# Two-pole miniature circuit breaker, 4 A

**Who and why**
Panel builders need it to protect small three-phase control circuits with high inrush (transformers, motors). It is also a hand switch.

**Electrical**
- 480Y/277 V AC, 4 A continuous at 30 °C, 50/60 Hz
- Carries 4.52 A for an hour; trips within an hour at 5.8 A
- Rides through 40 A; trips at once at 80 A
- Breaks 6 kA; withstands 4 kV impulse
- Loses no more than 3 W at 4 A, both poles together

**Safety**
- A fault in either pole opens both, even if the handle is held
- Finger-safe, IP20
- Hot gas never leaves toward the person switching

**Fit**
- Rails 35 x 7.5 and 35 x 15 to IEC 60715; pushed on by hand, released with a screwdriver
- 17.5 mm per pole, with flat sides against neighbours
- Front passes the 46 mm cover window of DIN 43880; shoulders no more than 44 mm from the rail face
- No longer than 95 mm, no deeper than 85 mm with the handle at any angle
- No more than 220 g

**Wiring**
- At each end of each pole: one copper wire, 1 to 16 mm², tightened to 2 N m
- Also at each end: comb busbar pins 4 x 1.5 mm, up to 13.5 mm long, 17.5 mm apart

**Use**
- One finger switches both poles, with 10 N at most
- Indoor boards; replaced whole, never serviced

**Business**
- 1,000,000 a year
- Factory cost no more than €4.50
- Processes and suppliers are open

The designer's answer:

## What the currents ask for

Two faults need two senses. Between 4.52 and 5.8 A the heating rises only by (5.8/4.52)² = 1.65, so the slow release needs a fine adjustment. Between 40 and 80 A a magnet's pull rises fourfold, which leaves room for a fixed spring threshold. Both releases must fold a mechanism that the handle can't hold shut.

At 480 V and 6 kA the arc needs more voltage than a small gap gives. The 4 kV impulse asks about 3 mm of clearance in air.

## Two equal poles, each split down its middle

One double-width case with a shared middle wall saves about 1.25 mm, but needs a third large moulding. I use two complete poles instead, each a base and a cover meeting on the centre plane. The same two shells serve both poles, which the cost aim favours. Walls of 1.25 mm leave 15 mm inside, and two of them part the poles.

Inside, the terminals take the ends. The coil lies in front of the arc chamber in the upper half, the thermal release stands in the lower half, and the mechanism sits under the handle.

Thermoset shells would stand heat better, but they cure slowly and need deflashing. The cost aim decides for injection-moulded PA6-GF30 V0.

## A knee that folds with the handle held

A handle geared straight to the contact would hold it shut on a fault. A latched lever would trip free, but adds a latch and its reset to each pole. I use a toggle: a 5 mm PBT link and a 6 mm stainless wire coupler, standing 3° past straight against a nose on the link. Pushed through straight, they fold and the contact opens whatever the handle does. The handle spring sets the knee again at OFF, so no latch has to be paid for.

The contact lever is 1.5 mm silver-plated copper. When closed it lifts off its stud in an oblong hole and turns about the coupler. The contact spring's 12 N then gives 12 × 4.7 / 26.5 = 2.1 N at the contact. The open gap is 5.9 mm.

That spring puts 9.3 N into each strut, passing 2.7 mm beyond the handle's axle. Switching off therefore takes about 2 × 9.3 × 2.7 / 10.2 = 5 N at the middle of the grip.

## Heating the strip from outside

The strip is 1 mm bimetal, 5 mm wide at its root and 2.5 mm at its tip, 30.5 mm from root to trip lever. Passing the current through its whole length gives about 10 mΩ, or 0.34 W at 5.8 A. That is too little, so about 59 mm of 1.3 mm nichrome goes round it in three turns. This is 0.05 Ω, or 1.7 W.

At an estimated rise of 115 K the strip bends 20e-6 × 115 × 30.5² / 1 = 2.1 mm. At 4.52 A it bends about 1.3 mm. Tripping uses 0.6 mm of idle travel, 0.9 mm to turn the lever 4.5°, and about 0.3 mm of flexing under load: 1.8 mm in all. An M2 screw leans the strip's carrier to set each pole.

## A plunger for 80 A

The coil has 14.5 turns. At the peak of 40 A that is 14.5 × 40 × √2 = 820 ampere-turns. Across a 2.9 mm gap and 21 mm² of pole face they pull about 1.1 N, under the armature spring's 1.4 N. At 80 A the pull starts above 4 N. Half the turns would pull only 1.1 N at 80 A and never start.

After 0.8 mm of free run a plastic pin strikes the trip lever. The lever folds the knee, and its paddle then knocks the contact open.

A PBT key joins the two trip levers with 3.5° of lost motion. Each release therefore folds only its own knee; that pole's opening rocker then drives the other lever.

## Ten plates instead of a long arc

A drawn arc gives roughly 2 V per mm, so 275 V would need more than 130 mm, in a case of at most 95. Ten steel plates split it into eleven short arcs of about 25 V each, 275 V per pole. They are 0.8 mm thick at 1.6 mm pitch. A copper horn and a coppered steel runner lead the arc in, between steatite cheeks. Gas passes baffles and leaves at the upper end, toward the back.

## Terminals and rail

At 2 N m an M5 screw pulls about 2 / (0.2 × 0.005) = 2,000 N. One 1.5 mm lap of the cage would hold under two threads, so it is wrapped double and tapped through both, for over three. The screw drives a pressure plate onto the wire, then draws the cage up under the tongue to pinch the comb pin. The wire space opens to 6.5 mm, the comb space to 1.6 mm.

A fixed hook takes one rail lip and a sprung slider the other. Its 7 N is three times the 2.2 N weight allowed.

## Making a million

- **Mouldings:** multi-cavity tools. The shells are pulled across the width, with 0.6° draft, R0.6 at the roots of ribs, and openings on the seam. The chute's slotted sides are compression-moulded melamine.
- **Strip parts:** progressive dies, with bends at one thickness. The cages are folded on a multi-slide, more tightly at R0.8, then tapped and case hardened.
- **Wire parts:** springs, couplers, heaters and coils are formed from wire. The coils stand without a bobbin.
- **Core, armature and terminal screws:** cold headed.
- **Cheeks and contact tips:** pressed and fired.
- **Bought:** 2 x 14 dowels, M2 x 6 screws, tubular rivets, glass sleeving and braid.

## Order of assembly

1. Join contact tip and coil to the horn, and the tongue to the coil's other end; add the yoke. Then slide the tube, with plunger and core inside, through yoke and coil.
2. Slide sleeve and heater over the strip; join it to the carrier, which already holds tongue and runner. Weld the braid to heater and contact lever outside the housing.
3. Stack the plates between their sides; fit the terminals.
4. Fill the base from its open side: pins, first cheek, trip lever and spring, then the thermal, magnetic and arc groups, then the mechanism and second cheek. The slider goes into one pole only. Close with the cover.
5. Set the key and tie pin, add the second pole, and roll four rivets through both.
6. Calibrate and test, then fit the handle tie and plugs.

## Check against the brief

- **Width and front:** met for the 35 mm width and the 45 mm nose in its 46 mm window. The shoulders are drawn at the 44 mm limit itself, so they must come down by the moulding tolerance.
- **Length:** met; 85.8 mm, or 87.1 mm with the slider drawn back, of 95 mm.
- **Depth:** met; 76.5 mm of 85 mm at the top of the handle's swing.
- **Mass:** met; 195 g of 220 g.
- **Rails:** met; the foot is 5.5 mm deep behind the rail face, where the shallower rail leaves 7.5 mm, and the slider's 2.6 mm travel clears the lip.
- **Wire and comb sizes:** met for wire; 16 mm² strand is about 5.3 mm across in a 6.5 mm opening, and the terminal shuts fully for thin wire. Comb pins have only 0.1 mm to spare in thickness and 0.2 mm in length, so the tolerances must still be added up.
- **2 N m:** to be tested on the cage's floor and roof. A thin wire loads the floor with about 2,000 × 8.4 / 8 = 2,100 N mm, or 700 MPa at its surface. Unhardened DC01 yields by 280 MPa, so the hardened skin must carry most of this, and its depth must be specified before the test.
- **4, 4.52 and 5.8 A:** to be tested. The strip has about 0.3 mm in hand at 5.8 A, and high friction eats most of it.
- **40 and 80 A:** to be tested; estimated friction leaves a small margin at 80 A, so the knee's real friction must be measured first.
- **6 kA:** to be tested.
- **4 kV:** to be tested. The shortest path, from coupler over the handle spring to the upper rivet, is about 5 mm at OFF, against 3 needed.
- **Loss:** to be tested; heater 0.8 W, coil 0.2 W and the rest about 0.1 W make 2.2 W for two poles.
- **Both poles, handle held:** not met yet. With the handle held more than about 25° back from ON, only the magnetic release is sure, and the second pole may wait until the handle moves. There the link's peg draws away from the trip lever, so before the design is released, links, trip levers and key must be reshaped together until a fault in either pole opens both at every handle angle at which the contacts touch. The model still has all three in their old shapes.
- **Finger force:** to be tested; 5 N off is worked out, closing only in part. As the contacts touch, the struts pass about 4.5 mm from the axle: 2 × 9.3 × 4.5 / 10.2 = 8 N, to which handle springs and friction must be added.
- **IP20:** to be tested; the wire and driver holes are 8.2 mm and 7.5 mm.
- **Gas direction:** to be tested. The vent faces the back, but the seam and the driver holes may leak toward the front; if so, they need baffles.
- **Cost:** not costed against €4.50, which must be done before release. Shared shells, the latch-free toggle, thermoplastic and bobbinless coils serve it.

The heater passes only 0.35 mm from the base's wall. That side face may rise about 50 K, which a neighbouring device will feel. This stays open: the trip currents must be measured between loaded neighbours, and the heater moved inward if they drift out of limits.

design.py (build123d, millimetres) builds the pieces and their assembly, and ends with product, the parts list, where each made piece names the folder of its shop programs. Its other words: bodies: what moves as one, the first standing still; joins: how the copies of a body hold; joints: a tree, each at 0 in the pose drawn; stops: copies that meet at the end of a range; loops: pins that close a linkage; couples: gears, screws, belts and cables; followers: pushed along until they touch; springs: their two ends; order: each copy with the way it comes from, and how far; show: about six seconds of the product at work; stands: false if it is held, hung or bolted down; mounted: what a wall, door or bench holds; set: formed after fitting; yearly: how many are made in a year; spec: the ratings, loads, sizes and flows of such a product; tools: tool points with their payload; harnesses: wires and cables with their ends, holds and runs, cut to length. Part 1 of 2:

FILE: design.py
"""Pieces are drawn in the plane of a pole: u along it (the product's y), v up from the foot (z),
and w across it from the seam (x). The base is the shell on -w, the cover the one on +w."""
from math import acos, asin, atan2, cos, degrees, radians, sin, sqrt, tan

from build123d import *


def polar(length, angle):
    return Vector(length * cos(radians(angle)), length * sin(radians(angle)))


def bearing(way):
    return degrees(atan2(way.Y, way.X)) % 360


def meet(a, from_a, b, from_b):
    """The pin that two links share, on the left of the line from a to b."""
    span = (b - a).length
    return a + polar(from_a, bearing(b - a) + degrees(acos((from_a**2 + span**2 - from_b**2) / (2 * from_a * span))))


# Housing. A third number in an outline is the corner's radius.
MODULE, WALL, RIB, DRAFT, PLAY, PIN_PLAY, TIGHT = 17.5, 1.25, 1.2, 0.6, 0.2, 0.1, 0.03
SIDE = MODULE / 2
INSIDE, POLES = SIDE - WALL, (-SIDE, SIDE)
RAIL_FACE, RAIL_EDGE, LIP_SLOT, HOOK = 5.5, 17.7, 1.6, 16  # DIN foot for the 35 x 7.5 and 35 x 15 rails of IEC 60715
UNDER_LIP = RAIL_FACE - LIP_SLOT
NOSE, SHOULDER, END = 22.5, RAIL_FACE + 44, 43
PROFILE = [(-41.7, 0), (-34.3, 0, 1), (-32, 4, 1), (-RAIL_EDGE, 4), (-RAIL_EDGE, RAIL_FACE), (RAIL_EDGE, RAIL_FACE),
           (RAIL_EDGE, RAIL_FACE - 0.95), (RAIL_EDGE - 0.35, UNDER_LIP), (HOOK, UNDER_LIP, 0.4), (HOOK, 0, 0.6), (33, 0, 1), (35, 7),
           (42.5, 8, 1), (42.5, 32), (41, 34.5), (41, 39.6), (42.3, 40), (42.3, 41), (41, 42), (41, 46.3), (42.5, 46.8), (42.5, 48.6, 1),
           (NOSE, SHOULDER), (NOSE, 63.3, 1.5), (6.2, 65.3, 2.5), (3.9, 70.5, 5), (-3.9, 70.5, 5), (-6.2, 65.4, 2.5),
           (-15.5, 64.5), (-15.5, 64), (-NOSE, 63.2, 1.5), (-NOSE, SHOULDER), (-43.3, 48.6, 1.5), (-43.3, 46.5),
           (-END, 46.5), (-END, 16), (-41.2, 10), (-41.7, 9.5)]
ROOM = [(-41.3, 20), (-37, 20), (-37, 10), (-15.9, 10), (-15.9, 7.1), (33, 7.1), (34, 8.6), (40.8, 9.5), (39.4, 17),
        (39.4, 47.1), (20.9, 47.9), (20.9, 61.8), (11, 63.25), (4.5, 63.8), (2.5, 66.6), (-2.5, 66.6), (-4.5, 63.9), (-14, 63),
        (-20.9, 61.7), (-20.9, 47.9), (-41.3, 47)]
FOOT_ROOM = [(19.2, 1.5), (31.8, 1.5), (33, 5.5), (19.2, 5.5)]
ROOT_R = 0.6  # where walls, ribs and bosses meet a shell's floor
LAP = 0.75  # the base's lip in the cover's rebate
RIVETS = [Vector(-25.7, 46), Vector(10.2, 60.5), Vector(-24.3, 16), Vector(24, 20.3)]
SPARE_HOLES = [Vector(16.2, 60.2), Vector(-21.6, 12)]
RIVET_D, RIVET_WALL, RIVET_HEAD = 2.5, 0.3, 4
SINK_D, SINK, SPARE_SINK, BOSS_D = 5.2, 1.2, 4, 7
SLEEVE_D, SLEEVE_END, SLEEVE_LAPS = 4.7, 6.2, (5.2, 0.2, 5.2, 5.2)  # deep in the cover where live metal is near
# The first sleeve locates the cover, the last sets its angle in a slot that points at the first, the others run clear
COVER_FIT, SLEEVE_ROOM, SLEEVE_SLOT, BOSS_TOP = 0.15, 0.3, 0.2, SLEEVE_END - PLAY
PORT, PORT_D, PORT_DEPTH, PLUG_T = Vector(4, 54.8), 10.6, 1.3, 1.2
LAND = 6.6  # floor of the ports, and the cover's face that keeps link and coupler on their pins
CRUSH_RIBS, CRUSH_D, CRUSH, GATE_SINK = 8, 0.6, 0.3, 0.5
CHEEK_FOOT, CHEEK_INSET, WINDOW_W = 65.8, 0.5, 5.3
SEAL_HOLE, SEAL_D = Vector(0, 69), 1.4

# Terminals: a wire goes in above the tongue, a comb pin below it
TERMINAL, DRIVER_D, WIRE_V, WIRE_D, COMB_W = 34.5, 7.5, 28.7, 8.2, 3.8
FUNNEL_V, FUNNEL_W, FUNNEL_R = 17.3, 7, 2
TONGUE_V, TONGUE_T, TONGUE_TIP, PARTITION, THROAT_W = 24, 1, 40, 29, 2.7
CAGE_T, CAGE_L, CAGE_W, CAGE_R, CAGE_LIFT, OPENING = 1.5, 8, 8.4, 0.8, 1.6, 6.5
TONGUE_W, TONGUE_NECK = CAGE_W - 2 * CAGE_R, PARTITION - PIN_PLAY  # it lies on the flat of the cage's floor
CAGE_SINK = 5.5  # countersink that takes the screw's plain neck when the terminal is shut on a thin wire
CORNER = 0.2  # the pressure plate seats in the cage's corner, this far from the roof
PAD_T, PAD_W, PINTLE_D, PINTLE_HEAD = 1, 7.8, 2.5, 3.7
SCREW_D, SCREW_PITCH, SCREW_L, HEAD_D, HEAD_H = 5, 0.8, 11.7, 7, 2
RECESS, RECESS_W, RECESS_DEPTH, CONE_D, CONE_DEPTH = 4.6, 1.1, 1.5, 3.2, 2.8
ENDS = [(pole, u) for pole in POLES for u in (TERMINAL, -TERMINAL)]
PAD_V, COMB_V = TONGUE_V + TONGUE_T / 2, TONGUE_V - TONGUE_T / 2
HEAD_STOP = PAD_V + PAD_T + OPENING + SCREW_L + HEAD_H  # 3.2 under the shoulder, where a finger reaches 2.6
CAGE_FOOT = COMB_V - CAGE_LIFT - CAGE_T
CAGE_SIDE, CAGE_ROOF = (CAGE_W + CAGE_T) / 2, PAD_V + PAD_T + OPENING + CORNER + CAGE_T / 2 - CAGE_FOOT
CAGE_LAP, CAGE_GUIDE = CAGE_ROOF + CAGE_T + 0.05, CAGE_W / 2 + CAGE_T + PLAY
CAGE = [(-TONGUE_W / 2, CAGE_ROOF), (CAGE_SIDE, CAGE_ROOF), (CAGE_SIDE, CAGE_T / 2), (-CAGE_SIDE, CAGE_T / 2),
        (-CAGE_SIDE, CAGE_LAP), (CAGE_SIDE, CAGE_LAP)]

# Handle and tie
AXLE, PIN_D, PIN_L, PIN_FOOT, END_ROOM = Vector(0, 63.3), 2, 14, 7.4, 0.6
LEAN, THROW, OVERTRAVEL = 35, 74, 4
DRUM_D, DRUM_BORE, DRUM_W, HUB_D, FIELD_W, FIELD_DEPTH = 9.6, 7.4, WINDOW_W - PLAY, 3.9, 3.8, 0.12
NECK, GRIP_AT, GRIP_D, GRIP_FOOT, GRIP_W, GRIP_HOLE = 4, 10.2, 4.4, 7.8, 6.75, 2.2
WEB, GRIP_WEB = (-3.4, -1.2), 1.2  # the tie pin lies captive between the grips' webs
BARB_W, BARB_V, BARB, TIE_T = (-1.7, 1.7), (8.8, 10), 0.4, 0.8

# Toggle: crank, link and U coupler, whose knee stands KNEE_SET past straight; link and contact lever lie in one plane.
# Its 9.3 N pass 2.7 beyond the axle, so that it takes 4 N on the tie to switch off
CRANK_R, CRANK_ANGLE, CRANK_PIN, LINK_L, LINK_ANGLE, COUPLER_L, KNEE_SET = 7.2, 202, 1.8, 5, 222, 6, 3
STUD, STUD_BOSS = Vector(-10, 43.5), {-1: 5.6, 1: 5.1}
CRANK = AXLE + polar(CRANK_R, CRANK_ANGLE)
KNEE = CRANK + polar(LINK_L, LINK_ANGLE)
EYE = KNEE + polar(COUPLER_L, LINK_ANGLE + KNEE_SET)
EYE_OFF = meet(STUD, (EYE - STUD).length, AXLE + polar(CRANK_R, CRANK_ANGLE + THROW), (EYE - CRANK).length)
SWING = bearing(EYE - STUD) - bearing(EYE_OFF - STUD)
LINK_W = (-1.1, 1.8, 2.2, 3)  # face, tail, cap, back
LINK_D, LINK_SHANK, LINK_SLOT, LINK_PEG, LINK_PEG_D = 3.7, 3.1, 0.8, polar(1.1, -130), 1.2
TRIGGER, TRIGGER_D = polar(6.3, 30), 2  # the link's peg that the trip lever pushes
COUPLER_D, COUPLER_R, BRIDGE_W, COUPLER_LEG = 1.2, 1.8, 5.8, 8
ROCKER_W, ROCKER_ARM, POST, POST_D = (0.95, 2.5, 3.9, 5), 3.4, Vector(-1.4, 42.5), 1.6

# Contacts: 2.1 N closed, 5.9 apart when open
CONTACT, CONTACT_R, TIP, TIP_T = Vector(-3.5, 26.5), 3, 4, 0.8
LEVER_T, LIFT_OFF = 1.5, 0.7  # the lever stands LIFT_OFF clear of the stud when ON: 1.7 at the contact, of which play takes 0.6
SEAT, SPRING_D, SPRING_WIRE, SPRING_L = Vector(-12.1, 48.3), 4.4, 0.55, 7.7
SPRING_FOOT, LEVER_NOSE, SHANK = SEAT.X - SPRING_L, CONTACT.X + CONTACT_R * (sqrt(2) - 1), (-10, -6.8)
NAPE = [Vector(SHANK[0], 30), Vector(-7.2, 26.3)]
LEVER = [(SEAT.X, SEAT.Y + 2.5, 0.3), (-17, SEAT.Y + 2.5, 2), (-17, 55.3, 2), (-13.8, 55.3, 2), (SHANK[1], 47.3, 4),
         (SHANK[1], CONTACT.Y - SHANK[1] + LEVER_NOSE, 2), (LEVER_NOSE, CONTACT.Y, CONTACT_R), (LEVER_NOSE - 4.4, CONTACT.Y - 4.4, 0.8),
         (-8.4, 23.6, 0.8), (NAPE[1].X, NAPE[1].Y, 1.5), (NAPE[0].X, NAPE[0].Y, 2), (SHANK[0], 38.5, 2), (-13.4, 41.8, 2), (-13.4, 44.7, 1),
         (SEAT.X, SEAT.Y - 2.5, 0.3), (SEAT.X, SEAT.Y - 1.2, 0.3), (-14, SEAT.Y - 1.1, 0.8), (-14, SEAT.Y + 0.9, 0.8),
         (SEAT.X, SEAT.Y + 1.2, 0.3)]
OBLONG = [STUD + polar(along, bearing(STUD - EYE) + 90) for along in (PIN_PLAY / 2 - LIFT_OFF, LIFT_OFF)]
# The open lever's nape rests on a post of both shells, so that the toggle is slack and the handle spring can reset it
REST_D, LIFT_ANGLE = 2, degrees(LIFT_OFF / (EYE - STUD).length)
BEHIND_NAPE = (NAPE[0] + NAPE[1]) / 2 + polar(REST_D / 2, bearing(NAPE[1] - NAPE[0]) - 90)
REST = EYE_OFF + (BEHIND_NAPE - EYE).rotate(Axis.Z, LIFT_ANGLE - SWING)

# Trip lever: 19 N mm and 4.5 degrees fold its own knee at a friction of 0.25, 30 N mm and 6 degrees at 0.4.
# The key has LOST_MOTION in the other pole's lever, which the opening rocker (39 N mm) then takes along
TRIP_W, SOCKET, SOCKET_D, SOCKET_END, SOCKET_DEPTH, KEY_D = (-5.5, -3.9), Vector(4.4, 55.8), 4.6, 6.2, 3, 2.2
DOG, DOG_D, TRIP_PEG, TRIP_PEG_D, HEEL_V = Vector(-13, 38.3), 2.4, Vector(-11.4, 34.6), 1.8, 55.5
PADDLE, PADDLE_LEAN, STRIKE = -3.8, 18, 1.15  # after STRIKE, when the knee has gone, the paddle knocks the contacts apart
FINGER_GAP, IDLE, LOST_MOTION, CARRY_ON = 0.25, 0.6, 3.5, 12
# Trip free: from the contacts' first touch to ON, the trigger runs along the finger's ramp and face
FINGER, RAMP_DROP, RAMP_L, RAMP_LEAN = CRANK + TRIGGER.rotate(Axis.Z, LINK_ANGLE) - (TRIGGER_D / 2 + FINGER_GAP, 0), 1.2, 4.6, 15

# Magnetic release: the peak of 40 A pulls 1.1 N against a preload of 1.4; that of 80 A in one pole pulls 5.5 N at the knee,
# where 2.8 to 5 N trip it, as friction goes from 0.12 to 0.4
COIL_V, COIL_R, COIL_WIRE, COIL_PITCH, COIL_TURNS, COIL_U, LEAD_R, LEADS = 35, 4.6, 0.9, 1.05, 14.5, 1.9, 1.8, (7.2, 7.5)
YOKE_T, YOKE_W, YOKE_U, YOKE_V, YOKE_R = 1.5, 12, (0.25, 18.75), (29, 43.25), 5
YOKE = [(YOKE_U[0], YOKE_V[0]), (YOKE_U[0], YOKE_V[1]), (YOKE_U[1], YOKE_V[1]), (YOKE_U[1], YOKE_V[0])]
TUBE_U, TUBE_D, TUBE_BORE, TUBE_END = YOKE_U[0] + YOKE_T / 2, 8.2, 6.45, 1
CORE_L, CORE_HOLE, SPIGOT_D, FLANGE_D, FLANGE_T, CORE_SEAT, AIR_GAP, STROKE = 4.9, 1.7, 4.4, 7.5, 1, 3, 2.9, 2.8
ARMATURE_D, ARMATURE_L, CUP_D, CUP_DEPTH = 6, 11, 3, 5
ARMATURE_U = TUBE_U + CORE_L + AIR_GAP
TUBE_L = CORE_L + AIR_GAP + ARMATURE_L + TUBE_END
PUSH_D, PUSH_HEAD, PUSH_FLAT, RUN_UP = 1.5, 1.5, 1.05, 0.8
PUSH_L = ARMATURE_U + CUP_DEPTH - PADDLE - RUN_UP
RETURN_D, RETURN_WIRE, RETURN_L = 2.7, 0.25, AIR_GAP + CUP_DEPTH - PUSH_HEAD

# Thermal release: a strip of DIN 1715 TB 20110, 30.5 free, 5.2 N/mm. 4.52 A bend it 1.35 and 5.8 A (115 K) 2.1;
# one strip trips it at 1.5 to 2, as friction goes from 0.12 to 0.4. It is drawn cold and calibrated
LOAD_FACE, LOAD_FOOT, CARRIER_FOOT, TANG_V, TANG_W = -19.7, 16, 12, (15.6, 18.8), -7.3
CARRIER_T, CARRIER_W, CARRIER_STEP, SET_V, SET_W, SET_D, COLLAR_H = 1.2, 6, 3, 41, -1, 2, 0.8
CARRIER_U, BIMETAL_ROOT = LOAD_FACE + CARRIER_T / 2, (22, 25)
CARRIER = [(CARRIER_U, CARRIER_FOOT), (CARRIER_U, 25.5), (CARRIER_U - CARRIER_STEP, 25.5 + CARRIER_STEP / tan(radians(30))),
           (CARRIER_U - CARRIER_STEP, 43.6)]
BIMETAL_U, BIMETAL_T, BIMETAL_W, BIMETAL_L, THERMAL_W = LOAD_FACE + CARRIER_T, 1, 5, 35, -2.8
BIMETAL = [(0, -BIMETAL_W / 2, 0.5), (BIMETAL_L, -BIMETAL_W / 2, 0.5), (BIMETAL_L, 0, 0.5), (23.5, 0, 2), (17, BIMETAL_W / 2, 2),
           (0, BIMETAL_W / 2, 0.5)]  # narrower where it passes the contact spring
HEATER_V, HEATER_WIRE, HEATER_R, HEATER_RUN, HEATER_TAIL, HEATER_PITCH, HEATER_BENDS = 29.6, 1.3, 1.45, 4.5, 4.3, 2.1, 6
HEATER_DIP, WRAP_T, WRAP_V = 6, 0.2, (26.5, HEATER_V + HEATER_BENDS * HEATER_PITCH / 2 - 0.5)
HEATER_END = (HEATER_R * cos(radians(HEATER_DIP)) - (HEATER_WIRE + BIMETAL_T) / 2) / sin(radians(HEATER_DIP))
BRAID, BRAID_L = [Vector(BIMETAL_U + BIMETAL_T / 2 + HEATER_R, HEATER_V), Vector(sum(SHANK) / 2, 34.2)], 19
KEY_WAY, SEAL_FLOOR, SEAL_T = -2 * SET_W, -41.3, 1  # the calibration key's way, shut by the screw's head inside and a plug outside
SEAL_SLOT = [(SET_V - 1.3, 0), (SET_V - 1.2, -7.4, 1.1), (SET_V + 1.2, -7.4, 1.1), (SET_V + 1.3, 0)]

# Strips, by their middle lines; all are bent at a radius of one thickness
HORN_T, ARC_W, HORN_V, RUNNER_T, RUNNER_V, RUNNER_TOP = 1, 10, 26.9, 0.8, 8.2, 20.4
HORN_U, RUNNER_U = CONTACT.X + TIP_T + HORN_T / 2, BIMETAL_U + RUNNER_T / 2
HORN = [(19.5, HORN_V), (4, HORN_V), (4 - 5.4 / tan(radians(65)), HORN_V - 5.4), (HORN_U, HORN_V - 5.4), (HORN_U, 29)]
LINE_TONGUE, LINE_W = [(TONGUE_TIP, TONGUE_V), (26.5, TONGUE_V), (26.5, 28.1), (21.3, 28.1)], 5.5
LOAD_U, LOAD_W = LOAD_FACE - TONGUE_T / 2, 5
LOAD_TONGUE = [(-TONGUE_TIP, TONGUE_V), (LOAD_U - 4.2, TONGUE_V), (LOAD_U, TONGUE_V - 4.2), (LOAD_U, LOAD_FOOT)]
RUNNER = [(19.5, RUNNER_V), (-3, RUNNER_V), (-3 - (RUNNER_TOP - RUNNER_V) / tan(radians(50)), RUNNER_TOP), (RUNNER_U, RUNNER_TOP),
          (RUNNER_U, LOAD_FOOT)]  # its crest takes the arc off the open lever's tail

# Arc chute
PLATES, PLATE_T, PLATE_PITCH, PLATE_U, PLATE_V, PLATE_L, PLATE_W = 10, 0.8, 1.6, 4.8, 9.9, 15, 6.2
TABS, CHUTE_T, CHUTE_RIM = [(2.5, 6.8), (8.2, 12.5)], 1.2, 1.2  # every other plate is turned over, which staggers the slots
PLATE_HALVES = [[(9, 0.9, 0.8), (6.5, 0.9, 1), (0, 4, 0.5), (0, PLATE_W, 0.5), (a, PLATE_W), (a, PLATE_W + CHUTE_T, 0.3),
                 (b, PLATE_W + CHUTE_T, 0.3), (b, PLATE_W), (PLATE_L, PLATE_W, 0.5)] for a, b in TABS]
PLATE = [*PLATE_HALVES[0], *[(u, -w, *r) for u, w, *r in PLATE_HALVES[1][::-1]]]
CHEEK = [(-15.4, 12, 1), (-11.4, 8, 1), (4.5, 8, 1), (4.5, 28.7, 1), (-13, 28.7, 1), (-13, 26.5, 1), (-15.4, 26.5, 1)]
CHEEK_T, CHEEK_PEGS, CHEEK_PEG_D = 2.4, [Vector(-11.5, 15.4), Vector(-0.25, 23.45)], 2.8

# Rail slider: its spring wedges the rail's lip, 1 to 1.5 thick, on the ramp behind its nose
SLIDER_W, WING_W, TAB_W, WING_V, SLIDER_TRAVEL, CATCH = 5.5, 6.8, 3.7, (7, 8.3), 2.6, -15.4
SLIDER = [(-42, 1), (-20, 1), (-19, 0.2), (-RAIL_EDGE - PLAY, 0.2), (CATCH, UNDER_LIP - 0.4), (CATCH, UNDER_LIP), (CATCH - 0.8, UNDER_LIP),
          (-RAIL_EDGE - PLAY, RAIL_FACE - 0.3), (-RAIL_EDGE - PLAY, WING_V[1]), (-42, WING_V[1]), (-42, 4.8), (-40.6, 4.8), (-40.6, 6.6),
          (-36.6, 6.6), (-36.6, 2.6), (-42, 2.6)]
BAY_U, BAY_V, ABUTMENT, CATCH_D, CATCH_WIRE = (-35, -21), (2.6, 6.6), -33, 3.4, 0.5

# Ribs of both shells: u0, v0, u1, v1, and how near they come to the seam
TERMINAL_RIBS = [(PARTITION, CAGE_FOOT - RIB, PARTITION + RIB, 48.2, 0), (PARTITION - 0.5, CAGE_FOOT - RIB, 40, CAGE_FOOT, 0),
                 (PARTITION - 1.4, CAGE_FOOT - RIB, PARTITION + 0.5, COMB_V, 0), (38.8, 16.5, 41.6, 35.2, 0),
                 (37.3, 20, 41.6, 47.6, CAGE_GUIDE), (PARTITION + 0.5, 20, 32, 38, CAGE_GUIDE),
                 (TERMINAL - RIB / 2, HEAD_STOP, TERMINAL + RIB / 2, 48, 3.05)]  # keeps the screw down, and passes a driver of 6
RIBS = [*TERMINAL_RIBS, *[(-u1, v0, -u0, v1, w) for u0, v0, u1, v1, w in TERMINAL_RIBS],
        (9.5, 27.45, 21, 28.5, 0), (20, 21.3, 21.2, 28.5, 0), (20.5, 21.3, 28.5, COMB_V, 0),  # roof of the arc chamber
        (24.7, 23, 25.9, 26.5, 0),  # stops the line tongue inward
        (20, 6.5, 21.2, 23, 4), (27.3, 6.5, 28.5, 14.5, 0), (32.5, 11.5, 33.7, 20, 0),  # chute's stop, gas baffles
        (5, 6.5, 20.5, 8.6, 5.1), (5, 26.4, 20.5, 28.5, 5.4),  # chute's ledges
        (5, 44.1, 16, 45.3, 2.5), (3, 41.2, 16, 42.4, 3.5), (6, 42, 14, 44.5, YOKE_W / 2 + 0.1),  # yoke's groove
        (POST.X - POST_D / 2, 29.2, POST.X + POST_D / 2, POST.Y + POST_D / 2, 0.7, 0),  # post: stops yoke, trip lever and rocker
        (20.9, 31, 22.1, 40, 0),  # behind the tube
        (-29.5, 46, -28.2, 48, 1), (26, CAGE_FOOT - RIB, 28, 22, 1), (20.5, 23, 25, 24, 1),  # webs that tie the bosses to the walls
        (12, 59, 21.5, 63.5, BOSS_TOP), (-28.8, 17, -26, 20.2, BOSS_TOP),
        (-16.7, 21.3, -15.6, 27.8, 0), (-16.2, 26.8, REST.X + 0.4, 28.4, 0),  # shield the bimetal from the arc, and back the lever's rest
        (-12.3, 28.8, -6, 29.9, LEVER_T / 2 + PLAY)]  # guides the contact lever
CORING = [(-41, 16.7), (-36, 16.7), (-36, CAGE_FOOT - RIB), (-38.8, CAGE_FOOT - RIB)]
COVER_RIBS = [(-16.5, 51, 1, 67, LAND), (SPRING_FOOT + 0.25, 44.8, SPRING_FOOT + 1.4, 51.8, 0)]

# Walls of the base that reach across the seam: the way round them to the rail and to the nose's face is over 6.3
LINER, LINER_W = (-16, 6.5, 27.4, 7.8), ARC_W / 2
BASE_RIBS = [(*LINER, -LINER_W), (-20.9, 44.8, SPRING_FOOT, 57, -4), (-21.5, 44.8, SPRING_FOOT - 0.5, 57, 0),
             (SPRING_FOOT - 0.5, 44.8, SPRING_FOOT + 0.8, 51.8, 0), (-23, 44.8, -21, 48, BOSS_TOP),  # contact spring's seat
             (LOAD_FACE - 2.8, 9.5, BIMETAL_U + 2, LOAD_FOOT - PLAY, -LAP),  # grips the carrier's foot
             (LOAD_FACE - 2, 15, BIMETAL_U + 2, TANG_V[1] + RIB, ARC_W / 2 + PIN_PLAY),  # and its tang
             (SEAL_FLOOR - 0.5, SET_V - 2.4, SEAL_FLOOR + RIB, SET_V + 2.4, 0), (-21.5, 48.2, -11, 56, 6.8)]  # behind seal and knockout

# Recesses in the side faces: u0, v0, u1, v1, depth
NOTCH = (-44, 28.3, -40.8, 30.8, 2.6)
BASE_RECESSES = [NOTCH, (-44, 42.9, -40, 46.3, 1.4), (-41, 42.9, -38.3, 46.3, 1.8), (-44, 32.6, -40, 39.2, 1),
                 (-41, 32.6, -38.3, 39.2, 1.8), (-37, 22.3, -24, 29.5, 0.25),
                 (31, 16.5, 38, 21, 0.25), (-18.3, 49, -13, 51.3, 1.2), (-13.3, 51.3, -11.8, 55, 0.6)]
COVER_RECESSES = [NOTCH, (-44, 33, -38.5, 46.3, 1.8), (-36.5, 11.5, -29, 13, 0.4), (35.5, 10, 37.5, 12.5, 0.4)]
LABEL = [(21, 7, 1), (21, 41, 1), (-20.5, 41, 4), (-20.5, 17, 2), (-13, 7, 2)]
KNOCKOUT, DOWEL_HOLE = (-19.3, 51.3, -13, 55), (-37.5, 11.4)  # for an auxiliary switch

# Torsion springs: centre, w of the moving leg, coil radius, wire, pitch, whole turns; for the moving and the fixed leg its peg,
# the peg's diameter and the leg's length
HANDLE_SPRING = (AXLE, 3.35, 2.5, 0.4, 0.45, 5, (CRANK + LINK_PEG.rotate(Axis.Z, LINK_ANGLE), LINK_PEG_D, 8), (RIVETS[1], 4.5, 10.3))
TRIP_SPRING = (STUD, -3.6, 2.4, 0.3, 0.35, 3, (DOG, DOG_D, 5.5), (TRIP_PEG, TRIP_PEG_D, 9.3))

UP = (Align.CENTER, Align.CENTER, Align.MIN)
CUT = Mode.SUBTRACT


def outline(points):
    """A face from corners (u, v) or (u, v, radius)."""
    corners = [tuple(p) for p in points]
    face = Face(Wire.make_polygon([c[:2] for c in corners]))
    for u, v, *radius in corners:
        if any(radius):
            face = face.fillet_2d(radius[0], [face.vertices().sort_by_distance((u, v, 0))[0]])
    return face


def oblong(u0, v0, u1, v1, radius=0):
    return outline([(u0, v0, radius), (u1, v0, radius), (u1, v1, radius), (u0, v1, radius)])


def disc(d, at=(0, 0)):
    return Face(Wire.make_circle(d / 2, Plane(Vector(at))))


def slot(d, a, b):
    """A round-ended bar from a to b."""
    with BuildSketch(mode=Mode.PRIVATE) as bar:
        SlotCenterPoint((a + b) / 2, b, d)
    return bar.face()


def tripped(at, angle):
    """Where a point comes to when it turns about the stud as the trip lever does."""
    return STUD + (at - STUD).rotate(Axis.Z, -angle)


def block(face, start, end, draft=0, plane=Plane.XY):
    """A face drawn out from start to end along the plane's normal; with draft it narrows on the way."""
    way = plane.z_dir * (end - start)
    solid = Solid.extrude(plane.offset(start) * face, way)
    walls = [f for f in solid.faces() if abs(f.normal_at().dot(plane.z_dir)) < 0.5]
    return solid.draft(walls, Plane(plane.z_dir * start, z_dir=way), draft) if draft else solid


def prism(face, start, end, draft=0, mode=Mode.ADD, plane=Plane.XY):
    add(block(face, start, end, draft, plane), mode=mode)


def turned(points):
    """Revolves corners (radius, z) about z."""
    revolve(Plane.XZ * outline(points), Axis.Z)


def strip(path, thickness, width, radius=None):
    """Sweeps a bent strip along its middle line."""
    with BuildLine() as middle:
        FilletPolyline(path, radius=(radius or thickness) + thickness / 2)
    start = Plane(path[0], x_dir=(0, 0, 1), z_dir=Vector(path[1]) - path[0])
    sweep(Face.make_rect(width, thickness, start), middle.wire())


def wire(path, d):
    sweep(Plane(path @ 0, z_dir=path % 0) * disc(d), path)


def coils(radius, pitch, start, angle, centre=Vector()):
    """Right-handed turns about z from the bearing start, as tangent arcs that are level at both ends. Gives the two ends."""
    steps = 2 * round(angle / 90)
    rises = [0, 0.75, *range(2, steps - 1), steps - 0.75, steps]  # eased into the pitch and out of it
    points = [centre + polar(radius, start + angle * k / steps) + (0, 0, pitch * angle / 360 * rise / steps) for k, rise in enumerate(rises)]
    way = polar(1, start + 90)
    for a, b in zip(points, points[1:]):
        way = TangentArc(a, b, tangent=way) % 1
    return points[0], points[-1]


def shell_outside(side):
    """A shell before it is hollowed: all that the mould's cavity forms."""
    sunk = [(oblong(*box), depth) for *box, depth in (COVER_RECESSES if side > 0 else BASE_RECESSES)]
    sunk += [(disc(SINK_D, at), SINK) for at in RIVETS] + [(disc(SINK_D, at), SPARE_SINK) for at in SPARE_HOLES]
    sunk += [(disc(PORT_D, PORT), PORT_DEPTH), (oblong(-8, CHEEK_FOOT, 8, 72), CHEEK_INSET)]
    if side < 0:
        u0, v0, u1, v1 = KNOCKOUT
        sunk += [(oblong(*KNOCKOUT).cut(oblong(u0 + 0.4, v0, u1, v1 - 0.4)).face(), 0.4), (disc(3, DOWEL_HOLE), 2.5), (outline(LABEL), 0.15)]
    with BuildPart() as body:
        prism(outline(PROFILE), 0, side * SIDE, DRAFT)
        add([block(shape, side * SIDE, side * (SIDE - depth), DRAFT * (depth > 3)) for shape, depth in sunk], mode=CUT)
        if side > 0:  # wall between a sleeve's socket and the foot of the spare hole beside it
            prism(disc(SLEEVE_D + RIB, RIVETS[2]), 0, SLEEVE_END + RIB / 2, DRAFT)
    return body.part


def shell_windows():
    """Outline and half width of each flat-floored opening in the rim."""
    on = [AXLE + Vector(NECK / 2, r).rotate(Axis.Z, -LEAN) for r in (2, 12)]
    off = [AXLE + Vector(-NECK / 2, r).rotate(Axis.Z, THROW + OVERTRAVEL - LEAN) for r in (12, 2)]
    return [(outline(on + off), WINDOW_W),  # its ends stop the handle
            (oblong(-44, -1, 0.1 - RAIL_EDGE, WING_V[1] + PLAY), SLIDER_W + PLAY),  # the slider's channel
            (oblong(-44, WING_V[0] - PLAY, -19, WING_V[1] + PLAY), WING_W + PLAY), (oblong(-44, 5, -38.6, 15.5), TAB_W + PLAY),
            (oblong(36, 6, 39, 11), 4)]  # gas vent


def shell_openings():
    """What is cut across the seam, alike in both shells."""
    slots = [*shell_windows(), (disc(DRUM_D + 0.5, AXLE), WINDOW_W),
             (oblong(POST.X - 1, COIL_V - 1.2, POST.X + 1, COIL_V + 1.2), 1.2)]  # the push pin's way through the post
    cuts = [block(disc(SPRING_D + 0.3, (SEAT.Y, 0)), SPRING_FOOT, SEAT.X, plane=Plane.YZ)]
    for end, face in ((-1, END), (1, END - 0.5)):  # comb terminal mouth with its funnel, wire hole, screwdriver hole
        mouth = outline([(end * u, v) for u, v in ((44, 18.5), (41, 18.5), (38.5, COMB_V - CAGE_LIFT), (38.5, COMB_V), (44, COMB_V))])
        tip = end * (TONGUE_TIP + PLAY)  # the tongue lies in the partition and on the throat's two ledges
        slots += [(mouth, THROAT_W), (mouth.cut(oblong(0, 0, tip, WIRE_V)).face(), COMB_W), (oblong(end * 38.5, 23, end * 44, WIRE_V), 2),
                  (oblong(end * (PARTITION - 2), COMB_V - 0.05, tip + end * 0.1, PAD_V + 0.05), TONGUE_W / 2 + 0.1),
                  (oblong(end * (PARTITION - PLAY), COMB_V - CAGE_LIFT - PLAY, end * 31, TONGUE_V), THROAT_W)]  # room for a comb pin of 13.5
        funnel = [Plane.YZ.offset(end * face) * oblong(FUNNEL_V, -FUNNEL_W, PAD_V, FUNNEL_W, FUNNEL_R),
                  Plane.YZ.offset(end * (face - 1.7)) * oblong(18.8, -3.5, COMB_V - 0.3, 3.5, 0.5)]
        cuts += [Solid.make_loft([section.outer_wire() for section in funnel]),
                 block(disc(WIRE_D, (WIRE_V, 0)), end * 38, end * 44, plane=Plane.YZ),
                 block(disc(DRIVER_D, (0, end * TERMINAL)), HEAD_STOP + RIB, SHOULDER, plane=Plane.ZX)]
    return cuts + [block(shape, 0, side * half, DRAFT) for shape, half in slots for side in (-1, 1)]


def shell(side):
    floor, room = side * INSIDE, outline(ROOM).outer_wire()
    bosses = [(BOSS_D, at, SLEEVE_END - lap if side > 0 else BOSS_TOP) for at, lap in zip(RIVETS, SLEEVE_LAPS)]
    bosses += [(BOSS_D, at, SIDE - SPARE_SINK - 1) for at in SPARE_HOLES]
    bosses += [(PORT_D + 1.8, PORT, LAND), (HUB_D, AXLE, WINDOW_W), (4.2, STUD, STUD_BOSS[side]), (5, DOWEL_HOLE, 5.3), (REST_D + 0.15, REST, 0)]
    holes = [block(shape, 0, side * SIDE) for shape in (slot(KEY_D + 1, SOCKET, tripped(SOCKET, CARRY_ON)), disc(SEAL_D, SEAL_HOLE))]
    fit, depth = (COVER_FIT, PIN_L - PIN_FOOT + END_ROOM) if side > 0 else (-0.02, PIN_FOOT)  # the pins are pressed home in the base
    holes += [block(disc(PIN_D + fit, at), 0, side * depth) for at in (AXLE, STUD)]
    coring = block(outline(CORING), floor, -floor, -DRAFT)
    first, *others, last = RIVETS
    along = (first - last).normalized() * SLEEVE_SLOT
    sockets = [disc(SLEEVE_D + COVER_FIT, first), slot(SLEEVE_D + COVER_FIT, last - along, last + along),
               *[disc(SLEEVE_D + SLEEVE_ROOM, at) for at in others]]
    sleeves = [block(shape, -SLEEVE_END, SLEEVE_END, DRAFT) for shape in (sockets if side > 0 else [disc(SLEEVE_D, at) for at in RIVETS])]
    if side < 0:
        bosses += [(TRIP_PEG_D, TRIP_PEG, 1.5), *[(CHEEK_PEG_D, at, -LAND) for at in CHEEK_PEGS]]
    with BuildPart() as half:
        prism(oblong(-50, -5, 50, 75), 0, side * SIDE)
        add([block(outline(hollow), 0, floor, DRAFT) for hollow in (ROOM, FOOT_ROOM)], mode=CUT)
        add([block(oblong(*box), floor, side * top, DRAFT) for *box, top in RIBS + (COVER_RIBS if side > 0 else BASE_RIBS)])
        add([block(disc(d, at), floor, side * top, DRAFT) for d, at, top in bosses])
        add(coring, mode=CUT)
        fillet(half.edges().filter_by_position(Axis.Z, floor - 0.01, floor + 0.01), ROOT_R)
        add(block(oblong(-50, -5, 50, 75), 0, side * SIDE).cut(shell_outside(side)), mode=CUT)
        if side < 0:  # lip of the seam, sleeves that insulate the rivets and locate the cover, and the carrier's seat
            lip = Face(room.offset_2d(LAP + 0.05 - COVER_FIT, Kind.INTERSECTION), [room])
            web = block(Pos(RIVETS[1]) * oblong(-1.9, 1, 1.9, 3.1), -SLEEVE_END, LAP, DRAFT)
            add([*block(lip, 0, LAP).cut(coring).solids(), web, *sleeves])
            holes += [block(oblong(LOAD_FACE + TIGHT, v + TIGHT, BIMETAL_U - TIGHT, TANG_V[1] - TIGHT), w, LAP)
                      for v, w in ((CARRIER_FOOT - PLAY, SET_W - CARRIER_W / 2), (TANG_V[0], floor))]
            holes += [block(outline(SEAL_SLOT), -44, SEAL_FLOOR, plane=Plane.YZ),
                      block(oblong(-44, SEAL_SLOT[0][0], -40, SEAL_SLOT[-1][0]), 0, LAP),
                      block(oblong(-44, SET_V - KEY_WAY / 2, -28, SET_V + KEY_WAY / 2), 0, SET_W - KEY_WAY / 2, DRAFT),
                      *[block(disc(RIVET_D + 0.1, at), SINK - SIDE, SLEEVE_END, -DRAFT) for at in RIVETS]]
        else:
            rebate = Face(room.offset_2d(LAP + 0.05, Kind.INTERSECTION), [room.offset_2d(-0.1, Kind.INTERSECTION)])
            holes += [block(rebate, 0, LAP + 0.1), block(oblong(*LINER), 0, LINER_W + 0.1, DRAFT), block(disc(SEAL_D, AXLE), 0, SIDE),
                      *sleeves, *[block(disc(RIVET_D + 0.1, at), 0, SIDE) for at in RIVETS]]
        add(holes, mode=CUT)
        add(shell_openings(), mode=CUT)
        for end, face in ((-1, END), (1, END - 0.5)):  # lugs beside the comb terminal's mouth
            prism(oblong(end * (face - 2), 20, end * (face - 0.3), 22), side * 7, side * (COMB_W + 0.4), DRAFT)
        wall = side * (SLIDER_W + PLAY)  # abutment and guide of the slider's spring
        add([block(oblong(BAY_U[0], BAY_V[0] + PLAY, ABUTMENT, BAY_V[1] - PLAY), wall, 0, DRAFT),
             block(oblong(ABUTMENT - 1, 4.2, BAY_U[1] - SLIDER_TRAVEL, 5.6), wall, side * (CATCH_D / 2 + PLAY), DRAFT)])
    return half.part


def make_base():
    return shell(-1)


def make_cover():
    return shell(1)


def make_side_plug():
    with BuildPart() as plug:
        Cylinder((PORT_D + 0.04) / 2, PLUG_T, align=UP)
        with PolarLocations((PORT_D + CRUSH - CRUSH_D) / 2, CRUSH_RIBS, 180 / CRUSH_RIBS):  # ribs that crush in the port
            Cylinder(CRUSH_D / 2, PLUG_T, align=UP)
        Cone(2, 1, GATE_SINK, align=UP, mode=CUT)  # gate pocket in the inner face
    return plug.part


def make_seal_plug():
    """Set in the end face's slot with sealing lacquer, once the pole is calibrated."""
    with BuildPart() as plug:
        prism(Face(outline(SEAL_SLOT).outer_wire().offset_2d(-0.05)), 0, SEAL_T)
    return plug.part


def arch(width, foot):
    """The grip's section: round on top, straight below."""
    with BuildSketch() as section:
        with BuildLine():
            Polyline((-width / 2, GRIP_AT), (-width / 2, foot), (width / 2, foot), (width / 2, GRIP_AT))
            CenterArc((0, GRIP_AT), width / 2, 0, 180)
        make_face()
    return section.face()


def make_handle():
    crank, parting = polar(CRANK_R, CRANK_ANGLE + LEAN), WEB[1]
    with BuildPart() as handle:
        for side, web in zip((-1, 1), WEB):
            prism(disc(DRUM_D), parting, side * DRUM_W, DRAFT)
            prism(oblong(-NECK / 2, 0, NECK / 2, GRIP_FOOT + 1), parting, side * DRUM_W, DRAFT)
            prism(arch(GRIP_D, GRIP_FOOT), parting, side * GRIP_W, DRAFT)
            prism(disc(GRIP_HOLE, (0, GRIP_AT)), side * GRIP_W, side * GRIP_WEB, DRAFT, CUT)
            prism(disc(DRUM_BORE), side * DRUM_W, web, DRAFT, CUT)
            prism(disc(HUB_D), web, side * DRUM_W, DRAFT)
        field = outline([(0, 0), polar(9, 125), polar(9, 180)]).cut(disc(DRUM_D - 2 * FIELD_DEPTH)).face()
        prism(field, -FIELD_W, FIELD_W, mode=CUT)
        # way out for the spring's leg, crank and its pin
        prism(outline([polar(r, bearing(crank) + a) for r, a in ((3, -25), (6, -25), (6, 40), (3, 40))]), DRUM_W, LINK_W[2], DRAFT, CUT)
        prism(slot(LINK_D, crank * 0.6, crank), *WEB)
        prism(disc(CRANK_PIN, crank), parting, LINK_W[2] - PIN_PLAY / 2)
        for side in (-1, 1):
            prism(disc(PIN_D + 0.1), parting, side * DRUM_W, -DRAFT, CUT)
        for side in (-1, 1):  # barbs for the tie
            barb = [(1.5, BARB_V[0]), (GRIP_D / 2 + BARB, BARB_V[0]), (GRIP_D / 2 + BARB, BARB_V[0] + 0.4), (2, BARB_V[1])]
            prism(outline([(side * u, v) for u, v in barb]), *BARB_W)
    return handle.part


def make_handle_tie():
    half = SIDE + GRIP_W
    with BuildPart() as tie:
        prism(arch(GRIP_D + 2 * TIE_T, GRIP_FOOT + 0.1), -half, half)
        prism(arch(GRIP_D, 0), -half, half, mode=CUT)
        for pole in POLES:
            prism(oblong(-GRIP_D, BARB_V[0] - 0.05, GRIP_D, BARB_V[1]), pole + BARB_W[0] - 0.1, pole + BARB_W[1] + 0.1, mode=CUT)
    return tie.part


def make_link():
    """The handle spring bears on its peg: that returns the handle and sets the knee against the nose."""
    knee, hub = Location((LINK_L, 0), KNEE_SET), Vector()
    face, tail, cap, back = LINK_W
    with BuildPart() as link:
        prism(disc(LINK_D), back, face, DRAFT)
        prism(slot(LINK_SHANK, hub, knee.position + polar(LINK_SLOT, KNEE_SET)), back, face, DRAFT)
        prism(knee * outline([(0, -1.5), (3.9, 0, 0.5), (3.9, 2, 0.3), (2, 2), (0, 1.5)]), tail, back)
        prism(knee * oblong(2.3, COUPLER_D / 2 - 0.03, 3.8, 1.9, 0.3), back, LAND - 0.4, DRAFT)
        prism(disc(LINK_PEG_D, LINK_PEG), back, LAND - PLAY, DRAFT)
        prism(slot(TRIGGER_D, Vector(LINK_L - 1, 0), TRIGGER), back, face, DRAFT)
        prism(disc(TRIGGER_D, TRIGGER), back, TRIP_W[0], DRAFT)
        prism(disc(CRANK_PIN + PIN_PLAY), face, cap, mode=CUT)
        # the slot takes the handle's overtravel, so that the knee always resets
        prism(knee * slot(COUPLER_D + PIN_PLAY, hub, Vector(LINK_SLOT, 0)), face, back, mode=CUT)
    return link.part


def make_coupler():
    with BuildPart() as coupler:
        with BuildLine(Plane.XZ) as path:
            FilletPolyline((0, -COUPLER_LEG), (0, 0), (COUPLER_L, 0), (COUPLER_L, -COUPLER_LEG), radius=COUPLER_R)
        wire(path.wire(), COUPLER_D)
    return coupler.part


def make_rocker():
    """Guides the coupler's leg and the contact lever; its tail catches the lever's overshoot on the cover's post."""
    eye, tail = EYE - STUD, (POST + (0, (POST_D + ROCKER_ARM) / 2 + PLAY) - STUD).rotate(Axis.Z, SWING)
    driver = (DOG - STUD + polar(DOG_D - 0.06, bearing(DOG - STUD) + 100)).rotate(Axis.Z, SWING - CARRY_ON)
    face, over_spring, back, rib = ROCKER_W
    with BuildPart() as rocker:
        for arm, width, start, end in ((tail, ROCKER_ARM, face, back), (driver, DOG_D, face, back), (eye, ROCKER_ARM, over_spring, back),
                                       (eye * 0.65, ROCKER_ARM, back, rib)):
            prism(slot(width, Vector(), arm), start, end)
        for end in (face, rib):
            prism(disc(4.2), over_spring, end, DRAFT)
        prism(disc(3.2, eye), face, over_spring)
        prism(disc(PIN_D + PIN_PLAY), 0, SIDE, mode=CUT)
        prism(disc(COUPLER_D + PIN_PLAY, eye), 0, SIDE, mode=CUT)
    return rocker.part


def make_contact_lever():
    with BuildPart() as lever:
        with BuildSketch():
            add(outline(LEVER))
            SlotCenterPoint((OBLONG[0] + OBLONG[1]) / 2, OBLONG[1], PIN_D + PIN_PLAY, mode=CUT)
            add(disc(COUPLER_D + PIN_PLAY, EYE), mode=CUT)
        extrude(amount=LEVER_T / 2, both=True)
    return lever.part


def key_slot(width):
    lost = [tripped(SOCKET, way * LOST_MOTION) for way in (-1, 1)]
    return slot(width, *[at + (SOCKET - at).normalized() * PLAY for at in lost])


def make_trip_lever():
    heel, rest, back, low, high = BIMETAL_U + BIMETAL_T + IDLE, POST.X - POST_D / 2, SHANK[1] + STRIKE, COIL_V - 1.7, COIL_V + 2.3
    anvil = [(PADDLE + (COIL_V - v) * tan(radians(PADDLE_LEAN)), v) for v in (low, high)]
    ramp = FINGER - (0, RAMP_DROP)
    root = ramp + polar(RAMP_L, RAMP_LEAN - 90)
    plate = [(-14.4, 36.9, 1), (-8.8, 36.9, 1), (back - 0.8, low, 0.5), anvil[0], (rest, high), (rest, 39.5), (-5.6, 44.8, 1),
             (-0.7, 46.3, 3), (SOCKET.X + 1.1, SOCKET.Y - 1.3), (SOCKET.X - 1.1, SOCKET.Y + 1.3), (-3, root.Y, 2),  # clears the folding trigger
             (root.X, root.Y, 1), (ramp.X, ramp.Y, 2), (FINGER.X, FINGER.Y + 1.1, 0.5),
             (heel, HEEL_V + 1.2, 1), (heel, HEEL_V - 2, 1), (-13.5, 47, 2), (-13, 42, 2), (-14.4, 39.2, 1)]
    with BuildPart() as lever:
        prism(outline(plate), *TRIP_W)
        prism(disc(4.1, STUD), TRIP_W[1], -LEVER_T / 2 - PLAY)
        prism(outline([(*at, 0.3) for at in (*anvil, (back, high), (back, low))]), TRIP_W[1], 1.1, DRAFT)  # struck by the push pin
        prism(disc(DOG_D, DOG), TRIP_W[1], ROCKER_W[1], DRAFT)  # the opening rocker drives it on, and so trips the other pole
        prism(disc(SOCKET_D, SOCKET), TRIP_W[1], SOCKET_END, DRAFT)
        for end in (-SOCKET_END, SOCKET_DEPTH + RIB - SOCKET_END):
            prism(key_slot(SOCKET_D), TRIP_W[1], end)
        prism(disc(KEY_D - TIGHT, SOCKET), SOCKET_END, SOCKET_END - SOCKET_DEPTH, mode=CUT)
        prism(key_slot(KEY_D + 2 * PLAY), -SOCKET_END, SOCKET_DEPTH - SOCKET_END, mode=CUT)
        prism(disc(PIN_D + PIN_PLAY, STUD), -SIDE, 0, mode=CUT)
    return lever.part


def make_trip_key():
    """Pressed home in the first pole's trip lever; its other end plays in the blind slot of the second."""
    with BuildPart() as key:
        Cylinder(KEY_D / 2, 2 * (SIDE - SOCKET_END + SOCKET_DEPTH) - PLAY, align=UP)
        chamfer(key.edges().filter_by(GeomType.CIRCLE), 0.25)
        with Locations((0, 0, 0.8)), PolarLocations((KEY_D + CRUSH / 2 - CRUSH_D) / 2, 4):  # ribs that crush, and take up the scatter
            Cylinder(CRUSH_D / 2, SOCKET_DEPTH, align=UP)
    return key.part


def spring_legs(centre, w, radius, d, pitch, turns, moving, fixed):
    """The bearing at which a torsion spring's coils begin, the angle that they run through, and its two tips."""
    first, last = (bearing(peg - centre) + side * degrees(asin((radius + (d + peg_d) / 2) / (peg - centre).length))
                   for side, (peg, peg_d, _) in ((-1, moving), (1, fixed)))
    angle = 360 * turns + (last - first - 180) % 360
    rise = pitch * angle / 360
    tips = [polar(radius, first + 90) + polar(moving[2], first), polar(radius, last - 90) + polar(fixed[2], last) + (0, 0, rise)]
    return first + 90, angle, tips


def torsion_spring(sizes):
    radius, d, pitch = sizes[2:5]
    start, angle, tips = spring_legs(*sizes)
    with BuildPart() as spring:
        with BuildLine() as path:
            first, last = coils(radius, pitch, start, angle)
            Line(tips[0], first)
            Line(last, tips[1])
        wire(path.wire(), d)
    return spring.part


def make_handle_spring():
    return torsion_spring(HANDLE_SPRING)


def make_trip_spring():
    return torsion_spring(TRIP_SPRING)


def coil_spring(outer, d, length):
    with BuildPart() as spring:
        Cylinder(outer / 2, length, align=UP)
        Cylinder(outer / 2 - d, length, align=UP, mode=CUT)
    return spring.part


def make_contact_spring():
    return coil_spring(SPRING_D, SPRING_WIRE, SPRING_L)


def make_armature_spring():
    return coil_spring(RETURN_D, RETURN_WIRE, RETURN_L)


def make_slider_spring():
    return coil_spring(CATCH_D, CATCH_WIRE, BAY_U[1] - ABUTMENT)


def lead_drops():
    """How far under the coil's axis its leads lie, on the horn and on the line tongue."""
    return [COIL_V - COIL_WIRE / 2 - face for face in (HORN_V + HORN_T / 2, LINE_TONGUE[-1][1] + TONGUE_T / 2)]


def make_coil():
    with BuildPart() as coil:
        with BuildLine() as path:
            ends = coils(COIL_R, COIL_PITCH, -90, 360 * COIL_TURNS)
            for end, drop, length in zip(ends, lead_drops(), LEADS):
                FilletPolyline(end, end + (-drop, 0, 0), end + (-drop, 0, length), radius=LEAD_R)
        wire(path.wire(), COIL_WIRE)
    return coil.part


def make_coil_tube():
    with BuildPart() as tube:
        for end in (FLANGE_T, TUBE_L):
            prism(disc(TUBE_D), TUBE_L - TUBE_END, end, DRAFT)
        prism(disc(TUBE_BORE), 0, CORE_SEAT, mode=CUT)
        prism(disc(TUBE_BORE), CORE_SEAT, TUBE_L - TUBE_END, 0.5, CUT)
    return tube.part


def core_profile():
    """The flange lies between yoke and tube, and takes the magnet's pull."""
    seat, nose = (TUBE_BORE + 0.04) / 2, ARMATURE_D / 2
    return [(SPIGOT_D / 2, -YOKE_T), (SPIGOT_D / 2, 0), (FLANGE_D / 2, 0), (FLANGE_D / 2, FLANGE_T), (seat, FLANGE_T),
            (seat, CORE_SEAT), (nose, CORE_SEAT + 0.6), (nose, CORE_L)]


def make_core():
    with BuildPart() as core:
        turned([(CORE_HOLE / 2, -YOKE_T), *core_profile(), (CORE_HOLE / 2, CORE_L)])
    return core.part

def armature_profile():
    r = ARMATURE_D / 2
    return [(0, CUP_DEPTH), (CUP_D / 2, CUP_DEPTH), (CUP_D / 2, 0), (r, 0), (r, ARMATURE_L - 0.3), (r - 0.3, ARMATURE_L), (0, ARMATURE_L)]


def make_armature():
    with BuildPart() as armature:
        turned(armature_profile())
    return armature.part


def make_push_pin():
    with BuildPart() as pin:
        prism(disc(CUP_D + 0.08), 0, -PUSH_HEAD)
        prism(disc(2.05), 0, STROKE - AIR_GAP - CUP_DEPTH)  # shoulder that keeps the armature from sticking to the core
        prism(disc(PUSH_D), 0, -PUSH_L)
        fillet(pin.edges().sort_by(Axis.Z)[0], 0.6)
        # flat for the gate, which also lets the air out of the armature's cup
        prism(oblong(-CUP_D, PUSH_FLAT, CUP_D, CUP_D), 0, -PUSH_HEAD, mode=CUT)
    return pin.part


def yoke_holes():
    return SPIGOT_D + 0.1, TUBE_D + PIN_PLAY


def make_yoke():
    with BuildPart() as yoke:
        strip(YOKE, YOKE_T, YOKE_W)
        fillet(yoke.edges().filter_by(Axis.X).group_by(Axis.Y)[0], YOKE_R)
        for u, d in zip(YOKE_U, yoke_holes()):
            prism(disc(d, (COIL_V, 0)), u - YOKE_T, u + YOKE_T, mode=CUT, plane=Plane.YZ)
    return yoke.part


def make_contact_horn():
    with BuildPart() as horn:
        strip(HORN, HORN_T, ARC_W)
    return horn.part


def make_contact_tip():
    with BuildPart() as tip:
        prism(oblong(-TIP / 2, -TIP / 2, TIP / 2, TIP / 2, 0.5), 0, TIP_T)
    return tip.part


def tongue(path, reach, end):
    """Narrow where it passes partition and cage; behind them it is widened on one side, to w = end * reach."""
    with BuildPart() as piece:
        strip(path, TONGUE_T, 2 * reach)
        prism(oblong(end * TONGUE_NECK, 0, end * END, SHOULDER), end * TONGUE_W / 2, end * SIDE, mode=CUT)
        prism(oblong(0, 0, end * END, SHOULDER), -end * TONGUE_W / 2, -end * SIDE, mode=CUT)
    return piece.part


def make_line_tongue():
    return tongue(LINE_TONGUE, LINE_W, 1)


def make_load_tongue():
    return tongue(LOAD_TONGUE, LOAD_W, -1)


def make_arc_runner():
    with BuildPart() as runner:
        strip(RUNNER, RUNNER_T, ARC_W)
    return runner.part


def make_bimetal_carrier():
    """Foot and tang are pressed into the base. The screw bends it above them and so leans the bimetal; its spring load locks the thread."""
    face = CARRIER[-1][0] - CARRIER_T / 2
    with BuildPart() as carrier:
        strip(CARRIER, CARRIER_T, CARRIER_W)
        prism(oblong(LOAD_FACE, TANG_V[0], BIMETAL_U, TANG_V[1]), 0, TANG_W - SET_W)
        prism(disc(SET_D + CARRIER_T, (SET_V, 0)), face, face - COLLAR_H, plane=Plane.YZ)
        prism(disc(SET_D, (SET_V, 0)), -PARTITION, 0, mode=CUT, plane=Plane.YZ)  # M2
    return carrier.part


def make_bimetal():
    with BuildPart() as bimetal:
        prism(outline(BIMETAL), 0, BIMETAL_T)
    return bimetal.part


def make_heater_sleeve():
    """Glass sleeving, as it lies between bimetal and heater: down on the carrier, and under the heater's welded end."""
    with BuildPart() as sleeve:
        with BuildSketch():
            RectangleRounded(BIMETAL_W + 2 * WRAP_T, BIMETAL_T + 2 * WRAP_T, WRAP_T)
            Rectangle(BIMETAL_W, BIMETAL_T, mode=CUT)
        extrude(amount=WRAP_V[1] - WRAP_V[0])
    return sleeve.part


def make_heater():
    """Wire of 0.05 ohm round the sleeve; its upper end is bent in and welded to the strip, its lower end to the braid."""
    with BuildPart() as heater:
        with BuildLine() as path:
            end = Vector(HEATER_TAIL, HEATER_R)
            for k in range(HEATER_BENDS):
                centre = Vector((-1) ** (k + 1) * HEATER_RUN / 2, 0, k * HEATER_PITCH / 2)
                start, last = coils(HEATER_R, HEATER_PITCH, 90 + 180 * k, 180 + HEATER_DIP * (k == HEATER_BENDS - 1), centre)
                Line(end, start)
                end = last
            Line(end, end + polar(HEATER_END, 180 + HEATER_DIP))
        wire(path.wire(), HEATER_WIRE)
    return heater.part


def make_splitter_plate():
    with BuildPart() as plate:
        prism(outline(PLATE), -PLATE_T / 2, PLATE_T / 2)
    return plate.part


def make_chute_side():
    with BuildPart() as side:
        with BuildSketch(Plane.XY.offset(PLATE_W)):
            add(oblong(-PLATE_L / 2, -CHUTE_RIM, PLATE_L / 2, (PLATES - 1) * PLATE_PITCH + PLATE_T + CHUTE_RIM, 0.5))
            with Locations([((sum(TABS[1 - k % 2]) - PLATE_L) / 2, k * PLATE_PITCH + PLATE_T / 2) for k in range(PLATES)]):
                Rectangle(TABS[0][1] - TABS[0][0] - TIGHT, PLATE_T, mode=CUT)
        extrude(amount=CHUTE_T)
        chamfer(side.faces().sort_by(Axis.Z)[-1].outer_wire().edges(), ROOT_R - 0.2)  # clears the shell's root fillets
    return side.part


def make_arc_cheek():
    with BuildPart() as cheek:
        prism(outline(CHEEK), 0, CHEEK_T)
        for at in CHEEK_PEGS:
            prism(disc(CHEEK_PEG_D + PLAY, at), 0, CHEEK_T, mode=CUT)
        chamfer(cheek.edges().filter_by(Plane.XY), ROOT_R - 0.1)  # clears the root fillets of either shell
    return cheek.part


def make_terminal_cage():
    with BuildPart() as cage:
        strip(CAGE, CAGE_T, CAGE_L, CAGE_R)
        with Locations(Plane.ZX.offset(CAGE_LAP + CAGE_T / 2)):  # M5 through both laps
            CounterSinkHole(SCREW_D / 2, CAGE_SINK / 2, 3 * CAGE_T, 90)
    return cage.part


def cross_recess():
    # PZ2: the wings round its cone have straight walls
    a, b = RECESS / 2, RECESS_W / 2
    return [tuple(Vector(p).rotate(Axis.Z, turn))[:2] for turn in range(0, 360, 90) for p in ((2 * b, -b), (a, -b), (a, b), (2 * b, b))]


def screw_head():
    top = SCREW_L + HEAD_H
    return [(HEAD_D / 2, SCREW_L), (HEAD_D / 2, top - 0.4), (HEAD_D / 2 - 0.25, top), (CONE_D / 2, top), (0.6, top - CONE_DEPTH),
            (0, top - CONE_DEPTH)]
